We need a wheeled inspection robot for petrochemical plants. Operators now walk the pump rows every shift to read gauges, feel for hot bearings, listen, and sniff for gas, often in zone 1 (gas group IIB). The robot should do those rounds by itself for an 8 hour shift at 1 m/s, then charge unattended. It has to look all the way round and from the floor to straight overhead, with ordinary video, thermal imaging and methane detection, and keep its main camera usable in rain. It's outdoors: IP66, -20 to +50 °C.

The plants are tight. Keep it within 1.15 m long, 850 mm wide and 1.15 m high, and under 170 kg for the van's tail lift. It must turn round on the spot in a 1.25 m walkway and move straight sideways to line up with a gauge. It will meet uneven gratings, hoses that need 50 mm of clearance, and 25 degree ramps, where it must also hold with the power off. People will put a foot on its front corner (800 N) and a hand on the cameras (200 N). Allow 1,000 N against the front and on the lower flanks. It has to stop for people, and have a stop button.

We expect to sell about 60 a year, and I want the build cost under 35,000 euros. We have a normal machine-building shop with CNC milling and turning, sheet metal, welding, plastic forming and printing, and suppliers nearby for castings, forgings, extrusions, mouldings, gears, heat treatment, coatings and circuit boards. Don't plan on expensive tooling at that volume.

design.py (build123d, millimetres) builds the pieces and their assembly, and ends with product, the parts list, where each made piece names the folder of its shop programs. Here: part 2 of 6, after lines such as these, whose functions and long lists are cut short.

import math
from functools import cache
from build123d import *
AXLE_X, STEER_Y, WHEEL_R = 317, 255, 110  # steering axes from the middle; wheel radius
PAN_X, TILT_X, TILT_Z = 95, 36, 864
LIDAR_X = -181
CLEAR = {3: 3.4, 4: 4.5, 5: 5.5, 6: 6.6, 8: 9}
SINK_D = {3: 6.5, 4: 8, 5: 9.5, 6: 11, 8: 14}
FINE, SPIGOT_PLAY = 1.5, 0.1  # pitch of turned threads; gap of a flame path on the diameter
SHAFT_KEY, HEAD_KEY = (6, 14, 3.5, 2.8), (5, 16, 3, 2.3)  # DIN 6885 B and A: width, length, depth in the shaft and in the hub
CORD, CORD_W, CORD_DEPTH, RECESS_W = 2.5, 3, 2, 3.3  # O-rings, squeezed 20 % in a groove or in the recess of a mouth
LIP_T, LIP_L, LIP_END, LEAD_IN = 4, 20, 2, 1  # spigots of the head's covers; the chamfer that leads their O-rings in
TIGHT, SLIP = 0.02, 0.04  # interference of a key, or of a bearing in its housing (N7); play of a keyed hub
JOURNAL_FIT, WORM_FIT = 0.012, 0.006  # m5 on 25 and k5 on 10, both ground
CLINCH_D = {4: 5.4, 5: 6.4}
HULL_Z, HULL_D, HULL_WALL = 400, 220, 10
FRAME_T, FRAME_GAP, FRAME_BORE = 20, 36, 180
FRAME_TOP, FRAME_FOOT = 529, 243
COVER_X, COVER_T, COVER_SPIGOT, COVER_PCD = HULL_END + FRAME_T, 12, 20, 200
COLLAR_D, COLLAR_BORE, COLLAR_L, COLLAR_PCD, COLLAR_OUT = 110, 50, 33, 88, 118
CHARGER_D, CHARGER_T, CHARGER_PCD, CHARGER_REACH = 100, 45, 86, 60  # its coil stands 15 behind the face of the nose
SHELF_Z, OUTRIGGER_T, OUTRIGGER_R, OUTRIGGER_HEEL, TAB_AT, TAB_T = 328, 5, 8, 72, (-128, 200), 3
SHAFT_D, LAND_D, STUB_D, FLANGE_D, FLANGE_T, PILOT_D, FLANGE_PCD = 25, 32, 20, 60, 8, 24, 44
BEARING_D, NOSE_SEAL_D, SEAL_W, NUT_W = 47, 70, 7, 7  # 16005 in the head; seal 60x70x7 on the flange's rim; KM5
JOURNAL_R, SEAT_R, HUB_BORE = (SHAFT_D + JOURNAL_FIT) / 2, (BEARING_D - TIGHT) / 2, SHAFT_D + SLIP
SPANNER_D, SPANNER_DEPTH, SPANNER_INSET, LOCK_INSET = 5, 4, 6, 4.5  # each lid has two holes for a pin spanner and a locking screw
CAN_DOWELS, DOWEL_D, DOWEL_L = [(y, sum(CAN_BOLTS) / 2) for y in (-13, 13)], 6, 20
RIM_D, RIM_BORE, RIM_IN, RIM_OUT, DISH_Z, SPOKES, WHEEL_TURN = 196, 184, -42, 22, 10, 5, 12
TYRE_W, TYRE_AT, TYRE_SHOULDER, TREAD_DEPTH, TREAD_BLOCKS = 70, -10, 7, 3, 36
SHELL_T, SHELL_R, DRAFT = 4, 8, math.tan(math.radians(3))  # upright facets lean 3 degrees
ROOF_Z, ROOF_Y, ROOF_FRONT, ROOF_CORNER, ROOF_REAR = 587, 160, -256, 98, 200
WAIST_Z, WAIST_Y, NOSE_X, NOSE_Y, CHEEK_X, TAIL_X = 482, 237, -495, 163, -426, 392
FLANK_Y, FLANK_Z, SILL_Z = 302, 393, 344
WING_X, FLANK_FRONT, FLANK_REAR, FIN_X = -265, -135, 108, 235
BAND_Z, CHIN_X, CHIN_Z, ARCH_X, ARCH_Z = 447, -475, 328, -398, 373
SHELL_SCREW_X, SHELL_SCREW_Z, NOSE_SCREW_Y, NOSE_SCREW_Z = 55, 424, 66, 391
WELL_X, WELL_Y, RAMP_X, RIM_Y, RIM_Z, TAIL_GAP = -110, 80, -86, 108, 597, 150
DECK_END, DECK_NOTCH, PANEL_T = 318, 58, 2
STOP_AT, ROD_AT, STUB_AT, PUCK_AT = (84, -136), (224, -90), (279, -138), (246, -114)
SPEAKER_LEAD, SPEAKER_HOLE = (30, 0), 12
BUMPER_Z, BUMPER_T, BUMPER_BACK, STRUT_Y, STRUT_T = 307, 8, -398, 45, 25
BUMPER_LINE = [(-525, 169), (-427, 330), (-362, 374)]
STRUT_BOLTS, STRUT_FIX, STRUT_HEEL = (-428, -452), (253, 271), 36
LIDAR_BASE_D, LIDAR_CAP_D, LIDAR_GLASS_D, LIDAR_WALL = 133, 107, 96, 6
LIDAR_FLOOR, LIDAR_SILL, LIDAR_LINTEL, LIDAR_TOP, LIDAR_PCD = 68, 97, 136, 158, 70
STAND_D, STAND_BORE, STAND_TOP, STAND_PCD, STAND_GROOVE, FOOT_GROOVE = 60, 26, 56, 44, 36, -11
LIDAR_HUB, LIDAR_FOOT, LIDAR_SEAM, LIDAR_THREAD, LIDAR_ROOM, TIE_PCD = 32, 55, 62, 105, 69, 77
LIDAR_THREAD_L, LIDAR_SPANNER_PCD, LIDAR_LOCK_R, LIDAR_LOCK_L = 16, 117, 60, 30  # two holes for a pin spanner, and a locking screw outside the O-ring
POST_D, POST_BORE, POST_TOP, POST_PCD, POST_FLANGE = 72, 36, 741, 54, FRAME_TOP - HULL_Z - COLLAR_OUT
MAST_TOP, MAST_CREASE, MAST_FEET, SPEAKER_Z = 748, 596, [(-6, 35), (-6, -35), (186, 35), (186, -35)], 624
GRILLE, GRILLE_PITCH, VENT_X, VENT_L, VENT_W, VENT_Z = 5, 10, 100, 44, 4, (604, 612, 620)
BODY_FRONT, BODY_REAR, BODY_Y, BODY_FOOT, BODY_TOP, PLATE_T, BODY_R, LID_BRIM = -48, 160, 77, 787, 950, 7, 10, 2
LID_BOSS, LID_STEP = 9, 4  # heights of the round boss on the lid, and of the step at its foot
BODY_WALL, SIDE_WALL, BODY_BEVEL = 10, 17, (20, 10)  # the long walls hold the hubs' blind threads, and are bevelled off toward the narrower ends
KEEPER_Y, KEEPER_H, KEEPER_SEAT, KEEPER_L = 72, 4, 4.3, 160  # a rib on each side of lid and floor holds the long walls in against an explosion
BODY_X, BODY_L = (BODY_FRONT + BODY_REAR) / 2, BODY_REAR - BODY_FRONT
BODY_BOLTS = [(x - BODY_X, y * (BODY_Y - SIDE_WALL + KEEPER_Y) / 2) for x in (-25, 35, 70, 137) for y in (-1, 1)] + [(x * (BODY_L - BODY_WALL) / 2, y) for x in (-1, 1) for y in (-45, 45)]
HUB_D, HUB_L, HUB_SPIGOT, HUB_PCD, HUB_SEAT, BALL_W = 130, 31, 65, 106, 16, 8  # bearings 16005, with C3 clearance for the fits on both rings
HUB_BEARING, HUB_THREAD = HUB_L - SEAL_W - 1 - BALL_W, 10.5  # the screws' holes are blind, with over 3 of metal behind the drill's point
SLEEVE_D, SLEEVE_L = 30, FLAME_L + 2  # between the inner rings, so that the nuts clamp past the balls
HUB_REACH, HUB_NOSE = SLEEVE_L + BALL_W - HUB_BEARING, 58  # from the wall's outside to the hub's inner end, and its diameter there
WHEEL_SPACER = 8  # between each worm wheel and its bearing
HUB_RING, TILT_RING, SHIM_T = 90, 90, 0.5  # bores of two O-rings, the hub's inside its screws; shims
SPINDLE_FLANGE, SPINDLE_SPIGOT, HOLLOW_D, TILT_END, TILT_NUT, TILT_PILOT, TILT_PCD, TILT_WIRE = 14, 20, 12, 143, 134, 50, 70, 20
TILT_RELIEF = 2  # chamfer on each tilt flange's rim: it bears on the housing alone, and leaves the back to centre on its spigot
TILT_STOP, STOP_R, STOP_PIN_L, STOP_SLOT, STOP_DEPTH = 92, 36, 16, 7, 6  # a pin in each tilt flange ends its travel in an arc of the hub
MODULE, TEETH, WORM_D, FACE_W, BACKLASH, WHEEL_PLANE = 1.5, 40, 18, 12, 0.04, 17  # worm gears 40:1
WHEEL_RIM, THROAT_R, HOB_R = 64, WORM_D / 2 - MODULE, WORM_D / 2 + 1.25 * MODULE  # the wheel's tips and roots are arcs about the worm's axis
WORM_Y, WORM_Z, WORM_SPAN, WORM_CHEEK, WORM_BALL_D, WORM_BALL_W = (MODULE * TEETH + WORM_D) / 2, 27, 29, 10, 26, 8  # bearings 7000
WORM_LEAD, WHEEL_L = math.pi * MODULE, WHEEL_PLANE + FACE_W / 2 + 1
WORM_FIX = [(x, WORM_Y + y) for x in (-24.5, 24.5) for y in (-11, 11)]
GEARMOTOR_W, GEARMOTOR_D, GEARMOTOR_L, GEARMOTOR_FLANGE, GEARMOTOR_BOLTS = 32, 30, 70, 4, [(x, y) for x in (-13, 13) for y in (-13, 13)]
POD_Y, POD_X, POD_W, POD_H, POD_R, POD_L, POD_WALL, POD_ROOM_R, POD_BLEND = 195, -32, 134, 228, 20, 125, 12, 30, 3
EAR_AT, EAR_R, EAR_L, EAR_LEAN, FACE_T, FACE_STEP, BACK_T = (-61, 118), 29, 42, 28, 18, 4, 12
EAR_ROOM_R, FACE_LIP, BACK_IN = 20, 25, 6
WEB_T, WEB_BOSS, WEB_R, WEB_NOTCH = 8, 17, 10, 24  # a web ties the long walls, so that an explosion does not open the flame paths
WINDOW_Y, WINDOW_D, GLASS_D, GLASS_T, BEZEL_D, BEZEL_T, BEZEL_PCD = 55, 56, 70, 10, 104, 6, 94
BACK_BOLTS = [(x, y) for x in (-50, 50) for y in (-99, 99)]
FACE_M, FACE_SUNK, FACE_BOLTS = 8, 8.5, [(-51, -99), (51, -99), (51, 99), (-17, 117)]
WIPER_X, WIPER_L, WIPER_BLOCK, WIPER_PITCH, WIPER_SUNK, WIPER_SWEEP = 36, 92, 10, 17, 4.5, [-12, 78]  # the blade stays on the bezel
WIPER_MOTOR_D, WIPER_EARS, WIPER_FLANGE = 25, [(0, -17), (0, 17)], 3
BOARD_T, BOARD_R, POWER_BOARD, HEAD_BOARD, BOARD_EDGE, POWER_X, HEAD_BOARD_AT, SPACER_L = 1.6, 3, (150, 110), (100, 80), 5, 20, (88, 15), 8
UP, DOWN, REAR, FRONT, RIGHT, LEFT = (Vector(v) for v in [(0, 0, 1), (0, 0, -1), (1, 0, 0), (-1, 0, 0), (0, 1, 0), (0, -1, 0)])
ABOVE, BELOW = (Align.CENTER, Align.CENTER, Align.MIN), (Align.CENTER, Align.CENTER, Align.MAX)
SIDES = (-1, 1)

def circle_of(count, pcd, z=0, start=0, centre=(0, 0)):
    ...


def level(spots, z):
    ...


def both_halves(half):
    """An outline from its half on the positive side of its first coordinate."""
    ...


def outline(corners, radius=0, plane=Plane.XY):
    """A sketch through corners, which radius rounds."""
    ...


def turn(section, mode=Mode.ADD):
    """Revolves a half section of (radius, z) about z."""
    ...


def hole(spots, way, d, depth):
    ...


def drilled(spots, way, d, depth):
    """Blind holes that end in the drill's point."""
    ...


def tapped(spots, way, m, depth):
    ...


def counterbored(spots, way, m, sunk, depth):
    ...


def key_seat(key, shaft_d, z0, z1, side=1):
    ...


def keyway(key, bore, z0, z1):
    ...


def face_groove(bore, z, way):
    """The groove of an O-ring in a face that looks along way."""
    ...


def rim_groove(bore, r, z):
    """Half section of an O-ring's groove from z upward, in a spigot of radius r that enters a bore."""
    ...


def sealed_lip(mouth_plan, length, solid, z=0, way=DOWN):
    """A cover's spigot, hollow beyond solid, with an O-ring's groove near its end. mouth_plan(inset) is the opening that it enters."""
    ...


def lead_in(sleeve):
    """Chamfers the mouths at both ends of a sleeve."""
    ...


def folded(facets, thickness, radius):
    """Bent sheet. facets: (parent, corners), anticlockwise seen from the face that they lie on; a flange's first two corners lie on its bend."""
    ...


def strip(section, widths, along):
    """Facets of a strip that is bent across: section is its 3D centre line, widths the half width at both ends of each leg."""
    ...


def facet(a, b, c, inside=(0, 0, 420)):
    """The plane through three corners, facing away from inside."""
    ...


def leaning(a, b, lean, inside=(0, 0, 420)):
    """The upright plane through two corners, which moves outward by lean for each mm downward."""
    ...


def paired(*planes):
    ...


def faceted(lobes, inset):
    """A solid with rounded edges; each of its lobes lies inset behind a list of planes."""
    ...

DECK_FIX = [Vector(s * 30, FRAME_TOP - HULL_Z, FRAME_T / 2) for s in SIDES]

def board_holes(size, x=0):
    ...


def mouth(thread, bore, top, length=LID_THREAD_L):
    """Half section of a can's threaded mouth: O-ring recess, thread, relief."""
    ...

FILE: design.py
WHEEL_SECTION = [(PILOT_D / 2 + 0.5, 0), (RIM_BORE / 2 - 3, 0), (RIM_BORE / 2, -3), (RIM_BORE / 2, RIM_IN), (RIM_D / 2 - 1, RIM_IN), (RIM_D / 2, RIM_IN + 1), (RIM_D / 2, RIM_OUT - 1), (RIM_D / 2 - 1, RIM_OUT),
                 (54, RIM_OUT), (29, DISH_Z), (0, DISH_Z), (0, 5), (PILOT_D / 2, 5), (PILOT_D / 2, 0.5)]


def make_wheel():
    """z runs outward from the hub's face. Five forked spokes leave five long and five short windows."""
    with BuildPart() as wheel:
        turn(WHEEL_SECTION)
        with BuildSketch(mode=Mode.PRIVATE) as long_window:
            add(outline([(24, 0), (56, -16), (100, -14), (100, 14), (56, 16)]))
            Circle(RIM_BORE / 2 - 1, mode=Mode.INTERSECT)
            fillet(long_window.vertices(), 3.5)
        with BuildSketch(mode=Mode.PRIVATE) as short_window:
            add(outline([(56, -7), (100, -44), (100, 44), (56, 7)]))
            Circle(RIM_BORE / 2 - 1, mode=Mode.INTERSECT)
            fillet(short_window.vertices(), 3.5)
        with BuildSketch(Plane.XY.offset(-4)):
            with PolarLocations(0, SPOKES, 90):
                add(short_window.sketch)
            with PolarLocations(0, SPOKES, 90 + 180 / SPOKES):
                add(long_window.sketch)
        extrude(amount=RIM_OUT + 4, mode=Mode.SUBTRACT)
        hole(circle_of(SPOKES, FLANGE_PCD, DISH_Z, 90), UP, CLEAR[6], DISH_Z)
        hole(circle_of(SPOKES, FLANGE_PCD, DISH_Z, 90), UP, SINK_D[6], 3.5)
    return wheel.part


def tyre_body(radius, shoulder):
    half, bore = TYRE_W / 2, RIM_D / 2 + 0.05
    with BuildPart() as body:
        with BuildSketch(Plane.XZ) as section:
            Polygon((bore, 3 - half), (bore + 3, -half), (radius, -half), (radius, half), (bore + 3, half), (bore, half - 3), align=None)
            fillet(section.vertices().group_by(Axis.X)[-1], shoulder)
        revolve(axis=Axis.Z)
    return body.part


@cache
def make_tyre():
    """Four rows of staggered blocks; z = 0 is its middle."""
    half, base = TYRE_W / 2, WHEEL_R - TREAD_DEPTH
    rows, pitch = [(1 - half, -18.5), (-16, -1.25), (1.25, 16), (18.5, half - 1)], math.pi * base / TREAD_BLOCKS
    crown, block = tyre_body(WHEEL_R, TYRE_SHOULDER), outline([(base - 1.5, 0.4 - pitch), (WHEEL_R + 1, 3.4 - pitch), (WHEEL_R + 1, pitch - 3.4), (base - 1.5, pitch - 0.4)])
    blocks = [crown & extrude(Pos(0, 0, z0) * Rot(0, 0, 90) * block, z1 - z0) for z0, z1 in rows]
    with BuildPart() as tyre:
        add(tyre_body(base, TYRE_SHOULDER - TREAD_DEPTH))
        add([Rot(0, 0, (n + k / 2) * 360 / TREAD_BLOCKS) * row for k, row in enumerate(blocks) for n in range(TREAD_BLOCKS)])
    return tyre.part

# ======== Shell, decks and bumper

FLANK = facet((0, ROOF_Y, ROOF_Z), (1, ROOF_Y, ROOF_Z), (0, WAIST_Y, WAIST_Z))
TAIL = facet((ROOF_REAR, 0, ROOF_Z), (ROOF_REAR, 1, ROOF_Z), (TAIL_X, 0, WAIST_Z))
CHIN = facet((NOSE_X, 0, BAND_Z), (NOSE_X, 1, BAND_Z), (CHIN_X, 0, CHIN_Z))
ROOF = Plane((0, 0, ROOF_Z))
WING = leaning((WING_X, WAIST_Y, WAIST_Z), (FLANK_FRONT, FLANK_Y, FLANK_Z), -DRAFT)
SHELL_BRIM, NOSE_BRIM, NOSE_TOP = SILL_Z - 20, WAIST_Z + 16, WAIST_Z - 5.5  # the brims are trimmed off
WING_END, WELL_STEP, WELL_R, STOP_HOLE = (FLANK_FRONT + 20, FLANK_Y + 10), ROOF_REAR + 8, 9, 21
SHELL_PLAN = [(x, y) for y, x in both_halves([(NOSE_Y, NOSE_X), (WAIST_Y, CHEEK_X), (WAIST_Y, WING_X), WING_END[::-1], (WING_END[1], TAIL_X - 8)])]
WELL_PLAN = [(x, y) for y, x in both_halves([(WELL_Y, WELL_X + 4), (WELL_Y, WELL_STEP), (TAIL_GAP, WELL_STEP), (TAIL_GAP, TAIL_X + 20)])]
SHELL_HEM = [(FLANK_REAR + 25, SILL_Z), (FIN_X + 5, FLANK_Z), (TAIL_X, WAIST_Z - 8)]
NOSE_HEM = [(ARCH_X, CHIN_Z), (ARCH_X, ARCH_Z), (WING_X + 3, ARCH_Z), (-206, SILL_Z), (-166, 336), (FLANK_FRONT - 8, SILL_Z - 2)]
NOSE_BROW = [(FLANK_FRONT - 8, FLANK_Z - 3), (WING_X, NOSE_TOP - 2.5), (CHEEK_X, NOSE_TOP - 2.5), (CHEEK_X - 8, NOSE_TOP)]


def on_flank(z, x=0, side=1, inset=0):
    spot = Vector(x, ROOF_Y + (ROOF_Z - z) * (WAIST_Y - ROOF_Y) / (ROOF_Z - WAIST_Z), z) - FLANK.z_dir * inset
    return Vector(spot.X, side * spot.Y, spot.Z)


def flank_way(side):
    return Vector(0, side * FLANK.z_dir.Y, FLANK.z_dir.Z)


def on_chin(z, y=0, inset=0):
    return Vector(NOSE_X + (BAND_Z - z) * (CHIN_X - NOSE_X) / (BAND_Z - CHIN_Z), y, z) - CHIN.z_dir * inset


def shell_screws(side, inset=0):
    return [on_flank(SHELL_SCREW_Z, s * SHELL_SCREW_X, side, inset) for s in SIDES]


def nose_screws(inset=0):
    return [on_chin(NOSE_SCREW_Z, s * NOSE_SCREW_Y, inset) for s in SIDES]


@cache
def shell_form(inset):
    """The whole hood before trimming; with inset = SHELL_T it is the forming tool."""
    brow = facet((NOSE_X, 0, WAIST_Z), (NOSE_X, 1, WAIST_Z), (ROOF_FRONT, 0, ROOF_Z))
    cheek = facet((NOSE_X, NOSE_Y, WAIST_Z), (CHEEK_X, WAIST_Y, WAIST_Z), (ROOF_FRONT, ROOF_CORNER, ROOF_Z))
    ends = [leaning((x, 0, WAIST_Z), (x, 1, WAIST_Z), 3 * DRAFT) for x in (NOSE_X - 20, TAIL_X + 12)]
    side = leaning((0, FLANK_Y, FLANK_Z), (1, FLANK_Y, FLANK_Z), DRAFT)
    fin = leaning((0, WAIST_Y, WAIST_Z), (1, WAIST_Y, WAIST_Z), DRAFT)
    haunch = leaning((FIN_X, WAIST_Y, WAIST_Z), (FLANK_REAR, FLANK_Y, FLANK_Z), DRAFT)
    common = [ROOF, brow, TAIL, *ends, Plane((0, 0, SHELL_BRIM - 30), z_dir=DOWN), *paired(FLANK, cheek)]
    ramp = facet((WELL_X + 8, 0, ROOF_Z), (WELL_X + 8, 1, ROOF_Z), (RAMP_X, 0, RIM_Z))
    bank = facet((0, RIM_Y + 6, ROOF_Z), (1, RIM_Y + 6, ROOF_Z), (0, RIM_Y - 8, RIM_Z))
    coaming = [Plane((0, 0, RIM_Z)), Plane((0, 0, ROOF_Z - 25), z_dir=DOWN), ramp, TAIL, *paired(bank)]
    return faceted([common + paired(side, haunch), common + paired(fin), coaming], inset)


def shell_trim():
    """Seen from above: all that the router leaves."""
    with BuildSketch() as plan:
        add(outline(SHELL_PLAN))
        add(outline(WELL_PLAN, WELL_R), mode=Mode.SUBTRACT)
        with Locations((LIDAR_X, 0)):
            Circle(LIDAR_BASE_D / 2 + 1.5, mode=Mode.SUBTRACT)
        with Locations(STOP_AT):
            Circle(STOP_HOLE / 2, mode=Mode.SUBTRACT)
    return plan.sketch


def make_shell():
    with BuildPart() as shell:
        add(shell_form(0))
        add(shell_form(SHELL_T), mode=Mode.SUBTRACT)
        extrude(Pos(0, 0, SILL_Z) * shell_trim(), ROOF_Z, mode=Mode.INTERSECT)
        extrude(outline([*SHELL_HEM, (TAIL_X, SHELL_BRIM), (SHELL_HEM[0][0], SHELL_BRIM)], plane=Plane.XZ), 2 * FLANK_Y, both=True, mode=Mode.SUBTRACT)
        for side in SIDES:
            hole(shell_screws(side, -1), flank_way(side), 6, SHELL_T + 2)
    return shell.part


@cache
def nose_form(inset):
    """The nose as a tub that is open at the top; with inset = SHELL_T it is the forming tool."""
    inside = (-200, 0, 420)
    band = leaning((NOSE_X, 0, BAND_Z), (NOSE_X, 1, BAND_Z), -DRAFT, inside)
    cheek = leaning((NOSE_X, NOSE_Y, BAND_Z), (CHEEK_X, WAIST_Y - 2, BAND_Z), -DRAFT, inside)
    jaw = facet((NOSE_X, NOSE_Y, BAND_Z), (CHEEK_X, WAIST_Y - 2, BAND_Z), (CHIN_X, NOSE_Y - 5, CHIN_Z), inside)
    side = leaning((0, WAIST_Y, WAIST_Z), (1, WAIST_Y, WAIST_Z), -DRAFT, inside)
    back = leaning((FLANK_FRONT + 30, 0, CHIN_Z), (FLANK_FRONT + 30, 1, CHIN_Z), -2 * DRAFT, inside)
    common = [Plane((0, 0, CHIN_Z - 12), z_dir=DOWN), Plane((0, 0, NOSE_BRIM + 30)), back]
    return faceted([[*common, band, CHIN, *paired(cheek, jaw, side)], [*common, Plane((WING_X - 60, 0, 0), z_dir=FRONT), *paired(WING)]], inset)


def make_nose():
    with BuildPart() as nose:
        add(nose_form(0))
        add(nose_form(SHELL_T), mode=Mode.SUBTRACT)
        extrude(outline([(NOSE_X - 10, CHIN_Z), *NOSE_HEM, *NOSE_BROW, (NOSE_X - 10, NOSE_TOP)], plane=Plane.XZ), 2 * FLANK_Y, both=True, mode=Mode.INTERSECT)
        hole(nose_screws(-1), CHIN.z_dir, 6, SHELL_T + 2)
    return nose.part


def make_trough():
    """Lines the well in the roof; z = 0 is the top of its floor."""
    floor = FRAME_TOP + PANEL_T
    rim, roof = (z - SHELL_T - 1 - floor for z in (RIM_Z, ROOF_Z))
    start, end, half = WELL_X + 4, ROOF_REAR - 1, WELL_Y - 6
    wall = [(start + 5, 0), (end, 0), (end, roof - 2), (end - 20, rim), (RAMP_X + 3, rim), (start + 5, roof - 1)]
    facets = [(None, [(start, -WELL_Y, 0), (end, -WELL_Y, 0), (end, WELL_Y, 0), (start, WELL_Y, 0)]), (0, [(start, -half, 0), (start, half, 0), (start, half, roof), (start, -half, roof)]),
              (0, [(x, WELL_Y, z) for x, z in wall]), (0, [(x, -WELL_Y, z) for x, z in [wall[1], wall[0], *wall[:1:-1]]])]
    with BuildPart() as trough:
        add(folded(facets, PANEL_T, PANEL_T))
        hole([(PAN_X, 0, 0)], UP, POST_D + 1, PANEL_T)
        hole(circle_of(6, COLLAR_PCD, centre=(PAN_X, 0)), UP, SINK_D[6], PANEL_T)
        hole([p + REAR * PAN_X for p in TROUGH_FIX], UP, CLEAR[4], PANEL_T)
        hole(level(MAST_FEET, 0), UP, CLINCH_D[4], PANEL_T)
        hole(level([SPEAKER_LEAD], 0), UP, SPEAKER_HOLE, PANEL_T)
    return trough.part


def make_rear_deck():
    """z = 0 is the top of its channel's floor."""
    floor = FRAME_TOP + PANEL_T
    top, start, end = ROOF_Z - floor, ROOF_REAR + 10, DECK_END - 5
    hem = [on_flank(ROOF_Z - (x - ROOF_REAR) * (ROOF_Z - WAIST_Z) / (TAIL_X - ROOF_REAR) + 2, x) for x in (start + 14, end)]
    facets = [(None, [(start, -DECK_NOTCH, 0), (end, -DECK_NOTCH, 0), (end, DECK_NOTCH, 0), (start, DECK_NOTCH, 0)])]
    for s in SIDES:
        inner, outer, wall = s * DECK_NOTCH, s * ROOF_Y, len(facets)
        flanges = [(0, [(start, inner, 0), (end, inner, 0), (end, inner, top), (start, inner, top)]),
                   (wall, [(start, inner, top), (DECK_END, inner, top), (DECK_END, outer, top), (start, outer, top)]),
                   (wall + 1, [(hem[0].X, outer, top), (end, outer, top), *[(p.X, s * p.Y, p.Z - floor) for p in hem[::-1]]]),
                   (wall + 1, [(DECK_END, outer - s * 5, top), (DECK_END, inner + s * 5, top), (DECK_END, inner + s * 5, 0), (DECK_END, outer + s * 36, 0)])]
        facets += [(parent, points if s > 0 else [points[1], points[0], *points[:1:-1]]) for parent, points in flanges]
    with BuildPart() as deck:
        add(folded(facets, PANEL_T, PANEL_T))
        hole([(AXLE_X - (FRAME_GAP + FRAME_T) / 2, p.X, 0) for p in DECK_FIX], UP, CLEAR[5], PANEL_T)
        hole(level([ROD_AT, STUB_AT, PUCK_AT], top), UP, 12.5, PANEL_T)
    return deck.part


BUMPER_SEATS = [Vector(x, s * STRUT_Y, 0) for x in STRUT_BOLTS for s in SIDES]


def bumper_plan(inset):
    """The bumper's outer line, moved in by inset and closed behind."""
    line = [*BUMPER_LINE, (BUMPER_LINE[-1][0] + 65, BUMPER_LINE[-1][1] + 44), (0, 300)]
    with BuildSketch() as plan:
        add(outline([(x, y) for y, x in both_halves([(y, x) for x, y in line])], 30))
        if inset:
            offset(amount=-inset)
    return plan.sketch


def bumper_back():
    """What is left open behind the bumper, round the steering cans."""
    (x, y) = BUMPER_LINE[-1]
    return outline([(x, y) for y, x in both_halves([(296, BUMPER_BACK), (y - 34, x + 23), (y + 30, x - 20), (500, x), (500, 100)])], 4)


def make_bumper_plate():
    with BuildPart() as plate:
        with BuildSketch() as plan:
            add(bumper_plan(9))
            add(bumper_back(), mode=Mode.SUBTRACT)
        extrude(amount=BUMPER_T)
        hole([p + UP * BUMPER_T for p in BUMPER_SEATS], UP, CLEAR[6], BUMPER_T)
    return plate.part


def make_safety_edge():
    """A rubber switching strip, bonded to the plate's edge."""
    with BuildPart() as edge:
        extrude(Pos(0, 0, BUMPER_T - 17) * bumper_plan(0), 18)
        fillet(edge.edges().group_by(Axis.Z)[0] + edge.edges().group_by(Axis.Z)[-1], 6)
        extrude(bumper_plan(9), BUMPER_T + 2, mode=Mode.SUBTRACT)
        extrude(bumper_plan(22), 13, both=True, mode=Mode.SUBTRACT)
        extrude(bumper_back(), 13, both=True, mode=Mode.SUBTRACT)
    return edge.part


def make_bumper_strut():
    """From the frame's face; z = 0 is the underside of the bumper plate."""
    low, reach = FRAME_FOOT - BUMPER_Z, STRUT_BOLTS[-1] + COVER_X - 12
    side = [(0, low), (0, -23), (-20, -23), (-20, 0), (reach, 0), (reach, -22), (-STRUT_HEEL, -26), (-STRUT_HEEL, low)]
    with BuildPart() as strut:
        extrude(outline(side, 3, Plane.XZ), STRUT_T / 2, both=True)
        hole([(0, 0, z - BUMPER_Z) for z in STRUT_FIX], REAR, CLEAR[8], STRUT_HEEL)
        tapped([(x + COVER_X, 0, 0) for x in STRUT_BOLTS], UP, 6, 14)
    return strut.part


def make_nose_bracket():
    """A fork, which leaves the charger's field free."""
    foot = BUMPER_Z + BUMPER_T + TAB_T
    section = [(STRUT_BOLTS[0] + 12, 0, foot), *(on_chin(z) + REAR * (SHELL_T + TAB_T) / -CHIN.z_dir.X for z in (foot, NOSE_SCREW_Z + 14))]
    with BuildPart() as bracket:
        add(folded(strip(section, [(NOSE_SCREW_Y + 14,) * 2] * 2, RIGHT), TAB_T, 4))
        with BuildSketch(Plane(on_chin(HULL_Z), x_dir=RIGHT, z_dir=CHIN.z_dir)):
            RectangleRounded(CHARGER_D + 10, CHARGER_D + 24, 10)
        extrude(amount=-SHELL_T - TAB_T - 1, mode=Mode.SUBTRACT)
        hole([p + UP * foot for p in BUMPER_SEATS], UP, CLEAR[6], TAB_T)
        hole(nose_screws(SHELL_T), CHIN.z_dir, CLINCH_D[5], TAB_T)
    return bracket.part


def make_nose_tab():
    """Bonded into a wing of the nose, which lies toward -x; z = 0 is the outrigger's shelf."""
    def on_wing(z):
        gap = (WING.origin - Vector(*TAB_AT, SHELF_Z + z)).dot(WING.z_dir) - SHELL_T - TAB_T
        return -gap / math.hypot(WING.z_dir.X, WING.z_dir.Y), 0, z

    with BuildPart() as tab:
        add(folded(strip([(12, 0, TAB_T), on_wing(TAB_T), on_wing(50)], [(20, 20)] * 2, RIGHT), TAB_T, 4))
        hole([(0, 0, TAB_T)], UP, CLINCH_D[5], TAB_T)
    return tab.part


# ======== Lidar housing and mast; z = 0 is the collar's face

def collar_foot(bore):
    r = (COLLAR_BORE - SPIGOT_PLAY) / 2
    return [(bore / 2, -13), (r - 0.5, -13), (r, -12.5), *rim_groove(COLLAR_BORE, r, FOOT_GROOVE), (r, 0), (COLLAR_D / 2, 0), (COLLAR_D / 2, POST_FLANGE)]


GLASS_SEAT, STAND_R, LIDAR_NECK = LIDAR_GLASS_D / 2 + 0.1, (STAND_D - SPIGOT_PLAY) / 2, LIDAR_SEAM + LIDAR_THREAD_L
LIDAR_LEDGE = LIDAR_NECK + 3.5
STAND_SECTION = [*collar_foot(STAND_BORE), (STAND_R, POST_FLANGE), *rim_groove(STAND_D, STAND_R, STAND_GROOVE), (STAND_R, STAND_TOP - 1), (STAND_D / 2 - 1, STAND_TOP), (STAND_BORE / 2, STAND_TOP)]
LIDAR_BASE_SECTION = [(STAND_BORE / 2, STAND_TOP), (STAND_D / 2, STAND_TOP), (STAND_D / 2, LIDAR_HUB + LEAD_IN), (STAND_D / 2 + LEAD_IN, LIDAR_HUB), (41, LIDAR_HUB), (41, LIDAR_FOOT), (LIDAR_BASE_D / 2, LIDAR_FOOT), (LIDAR_BASE_D / 2, LIDAR_SEAM),
                      (LIDAR_THREAD / 2 - 1.2, LIDAR_SEAM), (LIDAR_THREAD / 2 - 1.2, LIDAR_SEAM + 2.5), (LIDAR_THREAD / 2, LIDAR_SEAM + 2.5), (LIDAR_THREAD / 2, LIDAR_NECK - 1), (LIDAR_THREAD / 2 - 1, LIDAR_NECK),
                      (44, LIDAR_NECK), (44, LIDAR_FLOOR), (STAND_BORE / 2, LIDAR_FLOOR)]
LIDAR_RING_SECTION = [(LIDAR_BASE_D / 2, LIDAR_SEAM), (LIDAR_BASE_D / 2, LIDAR_SILL - 3), (LIDAR_BASE_D / 2 - 3, LIDAR_SILL), (GLASS_SEAT, LIDAR_SILL), (GLASS_SEAT, LIDAR_SILL - 10), (LIDAR_ROOM / 2, LIDAR_SILL - 10),
                      (LIDAR_ROOM / 2, LIDAR_LEDGE), *[(r, LIDAR_SEAM - z) for r, z in mouth(LIDAR_THREAD, 0, 0, LIDAR_THREAD_L)[5::-1]]]
LIDAR_CAP_SECTION = [(0, LIDAR_TOP), (LIDAR_CAP_D / 2 - 2, LIDAR_TOP), (LIDAR_CAP_D / 2, LIDAR_TOP - 2), (LIDAR_CAP_D / 2, LIDAR_LINTEL + 1), (LIDAR_CAP_D / 2 - 1, LIDAR_LINTEL), (GLASS_SEAT, LIDAR_LINTEL),
                     (GLASS_SEAT, LIDAR_LINTEL + 10), (LIDAR_ROOM / 2, LIDAR_LINTEL + 10), (LIDAR_ROOM / 2, LIDAR_TOP - 6), (0, LIDAR_TOP - 6)]
POST_L = POST_TOP - HULL_Z - COLLAR_OUT
POST_SECTION = [*collar_foot(POST_BORE), (POST_D / 2, POST_FLANGE), (POST_D / 2, POST_L - 1), (POST_D / 2 - 1, POST_L),
                (POST_BORE / 2 + RECESS_W, POST_L), (POST_BORE / 2 + RECESS_W, POST_L - CORD_DEPTH), (POST_BORE / 2, POST_L - CORD_DEPTH)]
TROUGH_FIX = [p for start in (30, 150) for p in circle_of(2, COLLAR_PCD + 6, 0, start)]


def make_lidar_stand():
    with BuildPart() as stand:
        turn(STAND_SECTION)
        hole(circle_of(6, COLLAR_PCD), DOWN, CLEAR[6], POST_FLANGE)
        tapped(circle_of(4, STAND_PCD, STAND_TOP, 45), UP, 5, 12)
    return stand.part


def make_lidar_base():
    with BuildPart() as base:
        turn(LIDAR_BASE_SECTION)
        counterbored(circle_of(4, STAND_PCD, LIDAR_FLOOR, 45), UP, 5, 5.5, LIDAR_FLOOR - STAND_TOP)
        tapped(circle_of(3, LIDAR_PCD, LIDAR_FLOOR), UP, 3, 8)
    return base.part

def make_lidar_ring():
    """Unscrews with the window and the cap, which frees the lidar. Four ties inside the window hold the cap to it, so that the cement only seals."""
    with BuildPart() as ring:
        turn(LIDAR_RING_SECTION)
        hole(circle_of(4, TIE_PCD, LIDAR_LEDGE, 45), DOWN, CLEAR[4], LIDAR_SILL - LIDAR_LEDGE)
        hole(circle_of(2, LIDAR_SPANNER_PCD, LIDAR_SILL, 90), UP, SPANNER_D, SPANNER_DEPTH)
        hole([(LIDAR_LOCK_R, 0, LIDAR_SILL)], UP, 4, LIDAR_SILL - LIDAR_SEAM)
        hole([(LIDAR_LOCK_R, 0, LIDAR_SEAM)], DOWN, CLEAR[4], LIDAR_LOCK_L - 7)
    return ring.part


def make_lidar_cap():
    with BuildPart() as cap:
        turn(LIDAR_CAP_SECTION)
        tapped(circle_of(4, TIE_PCD, LIDAR_LINTEL + 10, 45), DOWN, 4, 6.5)
    return cap.part


def make_mast_post():
    with BuildPart() as post:
        turn(POST_SECTION)
        hole(circle_of(6, COLLAR_PCD), DOWN, CLEAR[6], POST_FLANGE)
        hole(TROUGH_FIX, DOWN, 4, POST_FLANGE)
        tapped(circle_of(4, POST_PCD, POST_L, 45), UP, 8, 17)
    return post.part


MAST_FOOT = FRAME_TOP + 2 * PANEL_T
MAST_FACE = [Vector(-2, 62, MAST_CREASE), Vector(38, 46, MAST_TOP)]  # edges of the cover, at the crease and at the top
MAST_EDGE = [MAST_FACE[0] + Vector(13, 16, 0), MAST_FACE[1] + Vector(13, 16, 0)]
MAST_BACK = [Vector(171, 78, MAST_CREASE), Vector(151, 62, MAST_TOP)]
MAST_SLOPE = Plane(Vector(MAST_FACE[0].X, 0, MAST_CREASE), x_dir=LEFT, z_dir=(MAST_CREASE - MAST_TOP, 0, MAST_FACE[1].X - MAST_FACE[0].X))
SPEAKER = MAST_SLOPE.location * Pos(0, SPEAKER_Z - MAST_CREASE)


def across(p):
    return Vector(p.X, -p.Y, p.Z)


def mast_leg(edge, x, toe):
    """The flap from the crease down to the trough's floor, and its foot."""
    a, b, c = Vector(edge.X, edge.Y - 5, MAST_CREASE), Vector(x, edge.Y - 5, MAST_FOOT), Vector(toe, edge.Y - 5, MAST_FOOT)
    legs = [[across(a), a, b, across(b)], [across(b), b, c, across(c)]]
    return legs if toe < x else [[q[1], q[0], q[3], q[2]] for q in legs]


def make_mast_front():
    (low, high), (low_edge, high_edge) = MAST_FACE, MAST_EDGE
    flap, foot = mast_leg(low, 8, -16)
    lid = [Vector(high.X, high.Y - 4, MAST_TOP), Vector(high.X + 18, high_edge.Y - 4, MAST_TOP), Vector(MAST_BACK[1].X - 3, high_edge.Y - 3, MAST_TOP)]
    facets = [(None, [low, across(low), across(high), high]), (0, [low, high, high_edge, low_edge]), (0, [across(p) for p in (high, low, low_edge, high_edge)]),
              (0, flap), (3, foot), (0, [lid[0], *map(across, lid), lid[2], lid[1]])]
    with BuildPart() as cover:
        add(folded(facets, PANEL_T, PANEL_T))
        hole([(PAN_X, 0, MAST_TOP)], UP, POST_D + 4, PANEL_T)
        hole(level(MAST_FEET[:2], MAST_FOOT), UP, CLEAR[4], PANEL_T)
        grille = GridLocations(GRILLE_PITCH, GRILLE_PITCH, GRILLE, GRILLE).local_locations
        hole([(SPEAKER * p).position for p in grille], MAST_SLOPE.z_dir, 3, PANEL_T)
    return cover.part


def make_mast_back():
    (low, high), (low_edge, high_edge) = MAST_BACK, (p + REAR * 1.8 for p in MAST_EDGE)
    flap, foot = mast_leg(low, low.X + 3, ROOF_REAR - 3)
    facets = [(None, [across(low), low, high, across(high)]), (0, [high, low, low_edge, high_edge]), (0, [across(p) for p in (low, high, high_edge, low_edge)]), (0, flap), (3, foot)]
    with BuildPart() as cover:
        add(folded(facets, PANEL_T, PANEL_T))
        hole(level(MAST_FEET[2:], MAST_FOOT), UP, CLEAR[4], PANEL_T)
        for side in SIDES:
            edge, rise = (Vector(0, side * p.Y, p.Z) for p in (low, high - low))
            for z in VENT_Z:
                with BuildSketch(Plane(edge + rise * (z - low.Z) / rise.Z + REAR * VENT_X, x_dir=REAR, z_dir=REAR.cross(rise))):
                    SlotOverall(VENT_L, VENT_W)
                extrude(amount=2 * PANEL_T, both=True, mode=Mode.SUBTRACT)
    return cover.part


# ======== Head: centre body, with both worm drives

BODY_FLOOR = BODY_FOOT + PLATE_T
PAN_WHEEL_Z, TILT_WHEEL_Y = (wall + HUB_REACH + WHEEL_SPACER for wall in (BODY_FOOT, -BODY_Y))  # where the wheels bear on their spacers
TILT_MESH_Y = TILT_WHEEL_Y + WHEEL_L - WHEEL_PLANE  # the tilt wheel has its teeth toward the wall
PAN_DRIVE = Pos(PAN_X, 0, PAN_WHEEL_Z + WHEEL_PLANE - WORM_Z)  # stands on a pad of the floor
TILT_DRIVE = Plane((TILT_X, TILT_MESH_Y - WORM_Y, TILT_Z + WORM_Y + WORM_Z), x_dir=FRONT, z_dir=DOWN).location  # hangs from a pad of the lid
HUB_FLAME_R = (SLEEVE_D + SPIGOT_PLAY) / 2
HUB_BOLTS, HUB_R = circle_of(6, HUB_PCD, HUB_L, 30), (HUB_SPIGOT - SPIGOT_PLAY) / 2
HUB_SECTION = [(SEAT_R + 0.5, HUB_L), (HUB_D / 2 - 2, HUB_L), (HUB_D / 2, HUB_L - 2), (HUB_D / 2, 0), (HUB_R, 0), (HUB_R, 0.5 - SIDE_WALL), (HUB_R - 0.5, -SIDE_WALL),
               (HUB_NOSE / 2, -SIDE_WALL), (HUB_NOSE / 2, LEAD_IN - HUB_REACH), (HUB_NOSE / 2 - LEAD_IN, -HUB_REACH),
               (SEAT_R + 0.5, -HUB_REACH), (SEAT_R, 0.5 - HUB_REACH), (SEAT_R, BALL_W - HUB_REACH), (20, BALL_W - HUB_REACH), (20, BALL_W - HUB_REACH + 1), (HUB_FLAME_R, BALL_W - HUB_REACH + 1),
               (HUB_FLAME_R, HUB_BEARING - 1), (20, HUB_BEARING - 1), (20, HUB_BEARING), (SEAT_R, HUB_BEARING), (SEAT_R, HUB_L - 0.5)]
SPINDLE_LAND = BODY_FOOT - HUB_BEARING - BALL_W - POST_TOP
SPINDLE_WHEEL = PAN_WHEEL_Z - POST_TOP
SPINDLE_NUT = SPINDLE_WHEEL + WHEEL_L
SPINDLE_L = SPINDLE_NUT + NUT_W + 1
WHEEL_KEY = 4  # from the hub's end to the key
TILT_SEAT, TILT_LAND = BODY_Y + HUB_L + 1, BODY_Y + HUB_BEARING + BALL_W
TILT_FACE, TILT_KEY, TILT_D, TILT_SHOULDER = POD_Y - POD_W / 2, TILT_NUT - HEAD_KEY[1] - 1, 116, BODY_Y - HUB_REACH - SHIM_T  # the left hub locates the shaft, a shim suits the right one to it
SPINDLE_KEY_SEAT = (SPINDLE_WHEEL + WHEEL_KEY, SPINDLE_WHEEL + WHEEL_KEY + HEAD_KEY[1])
TILT_KEY_SEATS = [(-TILT_END - HEAD_KEY[0], -TILT_KEY), (TILT_WHEEL_Y + WHEEL_KEY, TILT_WHEEL_Y + WHEEL_KEY + HEAD_KEY[1]), (TILT_KEY, TILT_END + HEAD_KEY[0])]  # the flanges' keys slide in from the ends


def sleeve_section(length):
    return [(HUB_BORE / 2 + 0.3, 0), (SLEEVE_D / 2 - 0.3, 0), (SLEEVE_D / 2, 0.3), (SLEEVE_D / 2, length), (HUB_BORE / 2, length), (HUB_BORE / 2, 0.3)]


def nut_thread(start, end):
    """Half section of a KM5 nut's M25x1.5 thread, with its relief, where the nut bears at start."""
    r, s = SHAFT_D / 2, math.copysign(1, end - start)
    return [(JOURNAL_R, start - 4 * s), (11.3, start - 4 * s), (11.3, start - s), (r, start - s), (r, end - s), (r - 1, end), (HOLLOW_D / 2, end)]


SPINDLE_SECTION = [(HOLLOW_D / 2, -SPINDLE_SPIGOT), (POST_BORE / 2 - 0.55, -SPINDLE_SPIGOT), (POST_BORE / 2 - 0.05, 0.5 - SPINDLE_SPIGOT), (POST_BORE / 2 - 0.05, 0), (POST_D / 2, 0), (POST_D / 2, SPINDLE_FLANGE), (LAND_D / 2, SPINDLE_FLANGE),
                   (LAND_D / 2, SPINDLE_LAND - 0.5), (LAND_D / 2 - 0.3, SPINDLE_LAND), (JOURNAL_R, SPINDLE_LAND), *nut_thread(SPINDLE_NUT, SPINDLE_L)]
TILT_SHAFT_SECTION = [*nut_thread(-TILT_NUT, -TILT_END)[::-1], *[(r, TILT_WHEEL_Y + WHEEL_L) for r in (JOURNAL_R, 15)], *[(r, TILT_SHOULDER) for r in (15, JOURNAL_R)], *nut_thread(TILT_NUT, TILT_END)]
TILT_FLANGE_SECTION = [(SHAFT_D / 2 + 0.5, TILT_LAND), (LAND_D / 2 - 0.3, TILT_LAND), (LAND_D / 2, TILT_LAND + 0.5), (LAND_D / 2, TILT_SEAT), (TILT_D / 2 - 1, TILT_SEAT), (TILT_D / 2, TILT_SEAT + 1),
                       (TILT_D / 2, TILT_FACE - TILT_RELIEF), (TILT_D / 2 - TILT_RELIEF, TILT_FACE),
                       (TILT_PILOT / 2 - 0.03, TILT_FACE), (TILT_PILOT / 2 - 0.03, TILT_FACE + 9.5), (TILT_PILOT / 2 - 0.53, TILT_FACE + 10), (22, TILT_FACE + 10), (22, TILT_NUT), (HUB_BORE / 2, TILT_NUT), (HUB_BORE / 2, TILT_LAND + 0.5)]
WORM_WHEEL_SECTION = [(SHAFT_D / 2 + 0.5, 0), (LAND_D / 2, 0), (LAND_D / 2, 2), (19, 2), (19, WHEEL_PLANE - FACE_W / 2), (WHEEL_RIM / 2, WHEEL_PLANE - FACE_W / 2), (WHEEL_RIM / 2, WHEEL_PLANE + FACE_W / 2),
                      (LAND_D / 2, WHEEL_PLANE + FACE_W / 2), (LAND_D / 2, WHEEL_L), (HUB_BORE / 2, WHEEL_L), (HUB_BORE / 2, 0.5)]
WORM_END, WORM_HALF, WORM_GRUB, WORM_SHANK = WORM_SPAN + WORM_BALL_W, 13, 23, 6.5
WORM_JOURNAL, WORM_SEAT = (10 + WORM_FIT) / 2, WORM_BALL_D - 2 * WORM_FIT
WORM_HALF_SECTION = [(WORM_D / 2 + MODULE, WORM_HALF), (WORM_SHANK, WORM_HALF), (WORM_SHANK, WORM_SPAN), (WORM_JOURNAL, WORM_SPAN), (WORM_JOURNAL, WORM_END - 0.3), (4.7, WORM_END), (0, WORM_END)]
WORM_SECTION = [*((r, -z) for r, z in WORM_HALF_SECTION[::-1]), *WORM_HALF_SECTION]
WORM_GROOVE = WORM_LEAD / 2 - 2.5 * MODULE * math.tan(math.radians(20))  # width at the root


def body_plan(outset=0):
    with BuildSketch() as plan:
        side = both_halves([(BODY_L / 2, BODY_Y - BODY_BEVEL[1]), (BODY_L / 2 - BODY_BEVEL[0], BODY_Y)])
        add(outline([*side, *((-x, -y) for x, y in side)], BODY_R))
        if outset:
            offset(amount=outset)
    return plan.sketch


def body_mouth(inset):
    with BuildSketch() as plan:
        RectangleRounded(BODY_L - 2 * (BODY_WALL + inset), 2 * (BODY_Y - SIDE_WALL - inset), 13 - inset)
    return plan.sketch


def along_sides(inner, length, outset=0):
    """The two strips of the body's plan that lie further out than inner."""
    with BuildSketch() as plan:
        with Locations([(0, s * (inner + SIDE_WALL / 2)) for s in SIDES]):
            RectangleRounded(length, SIDE_WALL, 2)
        add(body_plan(outset), mode=Mode.INTERSECT)
    return plan.sketch


def make_centre_body():
    """z = 0 is its lower rim."""
    height, here = BODY_TOP - BODY_FLOOR, Pos(-BODY_X, 0, -BODY_FLOOR)
    with BuildPart() as body:
        extrude(body_plan(), height)
        extrude(body_mouth(0), height, mode=Mode.SUBTRACT)
        lead_in(body)
        for rim in (0, height):  # rebates for the ribs of floor and lid
            extrude(Pos(0, 0, rim) * along_sides(KEEPER_Y, BODY_L, 2), KEEPER_SEAT, both=True, mode=Mode.SUBTRACT)
        tapped(level(BODY_BOLTS, height), UP, 4, 11)
        tapped(level(BODY_BOLTS, 0), DOWN, 4, 11)
        for side in SIDES:
            wall = here * tilt_hub(side)
            hole([wall.position], RIGHT * side, HUB_SPIGOT, SIDE_WALL)
            tapped([(wall * Pos(p.X, p.Y)).position for p in HUB_BOLTS], RIGHT * side, 5, HUB_THREAD)
    return body.part


def tilt_hub(side):
    return Plane((TILT_X, side * BODY_Y, TILT_Z), x_dir=DOWN, z_dir=RIGHT * side).location


def worm_seats(drive, cover):
    """Where a worm bracket's screws enter a cover whose origin lies at that height."""
    return [(drive * Pos(x, y)).position - Vector(BODY_X, 0, cover) for x, y in WORM_FIX]


def beside_pad(y0, y1):
    """The hollow of a cover's spigot, between two y."""
    with BuildSketch() as plan:
        with Locations((0, (y0 + y1) / 2)):
            RectangleRounded(BODY_L - 2 * BODY_WALL - 2 * LIP_T, y1 - y0, 13 - LIP_T)
    return plan.sketch


LIP_INSIDE, LID_SOLID = BODY_Y - SIDE_WALL - LIP_T, 6


def make_body_floor():
    pad, axis = PAN_DRIVE.position.Z - BODY_FOOT, (PAN_X - BODY_X, 0)
    with BuildPart() as floor:
        extrude(body_plan(), PLATE_T)
        extrude(Pos(0, 0, PLATE_T) * along_sides(KEEPER_Y + SPIGOT_PLAY / 2, KEEPER_L), KEEPER_H, UP)
        sealed_lip(body_mouth, LIP_L, pad - PLATE_T, PLATE_T, UP)
        with BuildSketch(Plane.XY.offset(BODY_WALL)):  # thinner ahead of the hub
            with Locations((BODY_WALL + LIP_T - BODY_L / 2, 0)):
                RectangleRounded(PAN_X - HUB_D / 2 - BODY_FRONT - BODY_WALL, 2 * LIP_INSIDE, 13 - LIP_T, align=(Align.MIN, Align.CENTER))
        extrude(amount=pad - BODY_WALL, mode=Mode.SUBTRACT)
        hole(level(BODY_BOLTS, PLATE_T), UP, CLEAR[4], PLATE_T)
        hole(level([axis], pad), UP, HUB_SPIGOT, pad)
        tapped(circle_of(6, HUB_PCD, 0, 30, axis), DOWN, 5, HUB_THREAD)
        tapped(worm_seats(PAN_DRIVE, BODY_FOOT), UP, 5, 9)
    return floor.part


HEAD_BOARD_HOLES = [(x, y + HEAD_BOARD_AT[1]) for x, y in board_holes(HEAD_BOARD, HEAD_BOARD_AT[0] - BODY_X)]


def make_body_lid():
    """The tilt drive's pad is level with the spigot's end, and is faced to set the mesh."""
    with BuildPart() as lid:
        extrude(body_plan(LID_BRIM), PLATE_T)
        extrude(along_sides(KEEPER_Y + SPIGOT_PLAY / 2, KEEPER_L, LID_BRIM), KEEPER_H, DOWN)
        sealed_lip(body_mouth, LIP_L, LIP_L)
        extrude(Pos(0, 0, -LID_SOLID) * beside_pad(TILT_MESH_Y + GEARMOTOR_W / 2, LIP_INSIDE), -LIP_L, mode=Mode.SUBTRACT)
        with Locations((TILT_X + 6 - BODY_X, 0, PLATE_T)):
            Cylinder(60, LID_STEP, align=ABOVE)
            Cylinder(58, LID_BOSS, align=ABOVE)
        tapped(level(HEAD_BOARD_HOLES, -LID_SOLID), DOWN, 3, 6)
        tapped(worm_seats(TILT_DRIVE, BODY_TOP), DOWN, 5, 9)
        counterbored(level(BODY_BOLTS, PLATE_T), UP, 4, 4, PLATE_T)
    return lid.part


def make_wheel_spacer():
    with BuildPart() as spacer:
        turn(sleeve_section(WHEEL_SPACER))
    return spacer.part


def make_hub_sleeve():
    with BuildPart() as sleeve:
        turn(sleeve_section(SLEEVE_L))
    return sleeve.part


def make_bearing_hub():
    with BuildPart() as hub:
        turn(HUB_SECTION)
        counterbored(HUB_BOLTS, UP, 5, HUB_L - HUB_SEAT, HUB_L)
        face_groove(HUB_RING, 0, DOWN)
        sweep_angle = TILT_STOP - math.degrees((STOP_SLOT - DOWEL_D) / 2 / STOP_R)
        with BuildSketch(Plane.XY.offset(HUB_L)):
            SlotArc(Edge.make_circle(STOP_R, start_angle=180 - sweep_angle, end_angle=180 + sweep_angle), STOP_SLOT)
        extrude(amount=-STOP_DEPTH, mode=Mode.SUBTRACT)
    return hub.part


def make_pan_spindle():
    with BuildPart() as spindle:
        turn(SPINDLE_SECTION)
        counterbored(circle_of(4, POST_PCD, SPINDLE_FLANGE, 45), UP, 8, 8.2, SPINDLE_FLANGE)
        key_seat(HEAD_KEY, SHAFT_D, *SPINDLE_KEY_SEAT)
    return spindle.part


def make_tilt_shaft():
    with BuildPart() as shaft:
        turn(TILT_SHAFT_SECTION)
        for seat in TILT_KEY_SEATS:
            key_seat(HEAD_KEY, SHAFT_D, *seat)
        hole([(15, 0, TILT_WIRE)], REAR, 12, 15)
    return shaft.part


def make_tilt_flange():
    """Its keyway is blind: 16 of plain bore behind it is the flame path."""
    with BuildPart() as flange:
        turn(TILT_FLANGE_SECTION)
        with BuildSketch(Plane.XY.offset(TILT_KEY - 0.5)):
            SlotCenterPoint((SHAFT_D / 2, 0), (SHAFT_D / 2 + HEAD_KEY[3], 0), HEAD_KEY[0] + SLIP)
        extrude(amount=TILT_NUT - TILT_KEY + 0.5, mode=Mode.SUBTRACT)
        tapped(circle_of(4, TILT_PCD, TILT_FACE, 45), UP, 5, 11)
        face_groove(TILT_RING, TILT_FACE, UP)
        drilled([(STOP_R, 0, TILT_SEAT)], DOWN, DOWEL_D - TIGHT, STOP_PIN_L - STOP_DEPTH + 1)
    return flange.part


@cache
def make_worm():
    """One start, right-handed."""
    root, tip, flank = WORM_D / 2 - 1.25 * MODULE, WORM_D / 2 + 2 * MODULE, 3.25 * MODULE * math.tan(math.radians(20))
    with BuildPart() as worm:
        turn(WORM_SECTION)
        section = outline([(root, -WORM_GROOVE / 2), (tip, -WORM_GROOVE / 2 - flank), (tip, WORM_GROOVE / 2 + flank), (root, WORM_GROOVE / 2)], plane=Plane.XZ)
        groove = sweep(section, Edge.make_helix(WORM_LEAD, WORM_LEAD, WORM_D / 2), is_frenet=True, mode=Mode.PRIVATE)
        for k in range(-4, 4):
            add(Pos(0, 0, k * WORM_LEAD) * groove, mode=Mode.SUBTRACT)
        drilled([(0, 0, WORM_END)], UP, 6.02, 20)
        hole([(0, WORM_SHANK, WORM_GRUB)], RIGHT, 3, WORM_SHANK)
    return worm.part


def tooth_gap(z):
    """What the worm's thread sweeps out of its wheel, z beside the wheel's middle. depth is measured inward from the pitch circle."""
    pitch, slant, advance = MODULE * TEETH / 2, math.tan(math.radians(20)), WORM_LEAD / math.tau
    root = math.sqrt(HOB_R ** 2 - z ** 2) - WORM_D / 2

    def flank(depth, side):
        y = WORM_D / 2 + depth
        r = math.hypot(y, z)
        along = side * (WORM_LEAD / 4 + BACKLASH + (WORM_D / 2 - r) * slant) + advance * math.atan2(z, y)
        touch = 0 if depth == root else depth / (side * slant * y / r + advance * z / r ** 2)
        return Vector(pitch - depth, touch, WHEEL_PLANE + z).rotate(Axis.Z, math.degrees((along - touch) / pitch))

    near, far = ([flank(root - k * (root + 1.4 * MODULE) / 5, side) for k in range(6)] for side in SIDES)
    return Wire([Edge.make_spline(near, parameters=list(range(6))), Edge.make_line(near[-1], far[-1]), Edge.make_spline(far[::-1], parameters=list(range(6))), Edge.make_line(far[0], near[0])])


@cache
def make_worm_wheel():
    """Throated, so that the worm bears along a line: about 170 MPa at the rated torque, and 330 under a hand on the head."""
    gap = Solid.make_loft([tooth_gap(k * (FACE_W + 0.6) / 6) for k in range(-3, 4)])
    with BuildPart() as wheel:
        turn(WORM_WHEEL_SECTION)
        with Locations((0, 0, WHEEL_PLANE)):
            Torus(WORM_Y, THROAT_R, mode=Mode.SUBTRACT)
        with PolarLocations(0, TEETH, 180 / TEETH):
            add(gap, mode=Mode.SUBTRACT)
        keyway(HEAD_KEY, SHAFT_D, 0, WHEEL_L)
    return wheel.part


WORM_FRAME = Plane((0, WORM_Y, WORM_Z), x_dir=LEFT, z_dir=FRONT).location  # z along the worm, toward its motor
WORM_BASE, STRAP_Z = 8, WORM_Z + 20
STRAP_FIX = [(WORM_SPAN + WORM_CHEEK / 2, WORM_Y + s * 12) for s in SIDES]


def make_worm_bracket():
    """On the floor the play of its screws sets the mesh, and the wheel's axis is z."""
    length = 2 * (WORM_SPAN + WORM_CHEEK)
    with BuildPart() as bracket:
        with Locations((0, WORM_Y, 0)):
            Box(length, GEARMOTOR_W, STRAP_Z, align=ABOVE)
        with Locations((0, WORM_Y, WORM_BASE)):
            Box(2 * WORM_SPAN, GEARMOTOR_W, STRAP_Z, align=ABOVE, mode=Mode.SUBTRACT)
        hole([(0, 0, WORM_BASE)], UP, HUB_NOSE + 2, WORM_BASE)
        hole([(-length / 2, WORM_Y, WORM_Z)], FRONT, WORM_SEAT, length / 2 + WORM_END + SHIM_T)
        hole([(-length / 2, WORM_Y, WORM_Z)], FRONT, 20, length)
        hole([(-length / 2, WORM_Y + y, WORM_Z + z) for y, z in GEARMOTOR_BOLTS], FRONT, 3, WORM_CHEEK)
        hole(level(WORM_FIX, WORM_BASE), UP, CLEAR[5], WORM_BASE)
        tapped(level(STRAP_FIX, STRAP_Z), UP, 3, 7)
    return bracket.part


def make_slip_ring_strap():
    """Turns the slip ring's rotor with the head."""
    (x, near), (_, far) = STRAP_FIX
    with BuildPart() as strap:
        extrude(outline([(-10, -9), (9, -9), (x + 6, near - 7), (x + 6, far + 5), (x - 6, far + 5), (x - 6, near + 6), (-10, 9)], 3), PANEL_T)
        hole([(0, 0, PANEL_T)], UP, 8.2, PANEL_T)
        hole(level(STRAP_FIX, PANEL_T), UP, CLEAR[3], PANEL_T)
    return strap.part


# ======== Head: camera housings; z = 0 is the housing's front face

WINDOWS = [(0, s * WINDOW_Y) for s in SIDES]
BEZEL_BOLTS = [p for centre in WINDOWS for p in circle_of(6, BEZEL_PCD, FACE_T, 0, centre)]
WIPER_BOLTS = [(WIPER_X + s * WIPER_PITCH / 2, 0) for s in SIDES]
POD_AXIS, POD_FLOOR = Vector(-POD_W / 2, 0, POD_X - TILT_X), BACK_IN - POD_L
POD_BOLTS = [POD_AXIS + Vector(0, p.Y, p.X) for p in circle_of(4, TILT_PCD, 0, 45)]


def pod_plan(inset, radius):
    with BuildSketch() as plan:
        RectangleRounded(POD_W - 2 * inset, POD_H - 2 * inset, radius)
    return plan.sketch


def eared_plan(inset):
    """The front outline, which rises to the lamp's ear on the side of the centre body."""
    ear, shoulder = Vector(EAR_AT), Vector(POD_W / 2 - POD_R, POD_H / 2 - POD_R)
    slope = shoulder - ear
    normal = slope.normalized().rotate(Axis.Z, math.degrees(math.acos((EAR_R - POD_R) / slope.length)))
    neck = ear + Vector(inset - EAR_R, 0).rotate(Axis.Z, EAR_LEAN)
    waist = Vector(inset - POD_W / 2, neck.Y - (inset - POD_W / 2 - neck.X) / math.tan(math.radians(EAR_LEAN)))
    with BuildSketch() as plan:
        add(pod_plan(inset, POD_R - inset))
        with Locations(ear):
            Circle(EAR_R - inset)
        add(outline([(p.X, p.Y) for p in (ear, neck, waist, shoulder, shoulder + normal * (POD_R - inset), ear + normal * (EAR_R - inset))]))
        fillet(plan.vertices().sort_by_distance(waist)[0], 30)
    return plan.sketch


def back_mouth(inset):
    return pod_plan(POD_WALL + inset, POD_ROOM_R - inset)


def face_mouth(inset):
    """The room, with a bay that reaches round the lamp."""
    ear, wall, top = Vector(EAR_AT), POD_WALL + inset - POD_W / 2, POD_H / 2 - POD_WALL - inset
    left, right = (ear + Vector(EAR_ROOM_R - inset, 0).rotate(Axis.Z, angle) for angle in (180 + EAR_LEAN, 45))
    corners = [Vector(wall, left.Y - (wall - left.X) / math.tan(math.radians(EAR_LEAN))), Vector(right.X + right.Y - top, top)]
    with BuildSketch() as plan:
        add(back_mouth(inset))
        with Locations(ear):
            Circle(EAR_ROOM_R - inset)
        add(outline([(p.X, p.Y) for p in (ear, left, corners[0], Vector(0, WINDOW_Y), corners[1], right)]))
        fillet([plan.vertices().sort_by_distance(corner)[0] for corner in corners], 15 + inset)
    return plan.sketch


def camera_bay(side):
    """One instrument's half of the room, beside the web."""
    edge = [(-POD_W, WEB_T / 2), (0, WEB_T / 2), (WIPER_X - WEB_BOSS, WEB_BOSS), (POD_W, WEB_BOSS), (POD_W, POD_H), (-POD_W, POD_H)]
    with BuildSketch() as plan:
        add(back_mouth(0))
        add(outline([(x, side * y) for x, y in edge]), mode=Mode.INTERSECT)
        fillet([v for v in plan.vertices() if abs(v.Y) < WEB_BOSS + 1], WEB_R)
    return plan.sketch


def make_left_housing():
    with BuildPart() as housing:
        extrude(pod_plan(0, POD_R), -POD_L)
        extrude(eared_plan(0), -EAR_L)
        fillet(housing.edges().group_by(Axis.Z)[-1], POD_BLEND)
        for side in SIDES:
            extrude(camera_bay(side), POD_L, DOWN, mode=Mode.SUBTRACT)
        extrude(Pos(0, 0, -POD_L) * back_mouth(0), LIP_L + 1, mode=Mode.SUBTRACT)
        extrude(face_mouth(0), -FACE_LIP - 1, mode=Mode.SUBTRACT)
        lead_in(housing)
        tapped(level(FACE_BOLTS, 0), UP, FACE_M, 14)
        tapped(level(BACK_BOLTS, -POD_L), DOWN, 6, 14)
        hole([(WIPER_X, 0, 0)], UP, WIPER_MOTOR_D + 1, POD_L)
        hole([POD_AXIS], FRONT, TILT_PILOT, POD_WALL + WEB_NOTCH)
        hole(POD_BOLTS, FRONT, CLEAR[5], POD_WALL)
    return housing.part


def make_right_housing():
    with BuildPart() as housing:
        add(mirror(make_left_housing(), Plane.YZ, mode=Mode.PRIVATE))
    return housing.part
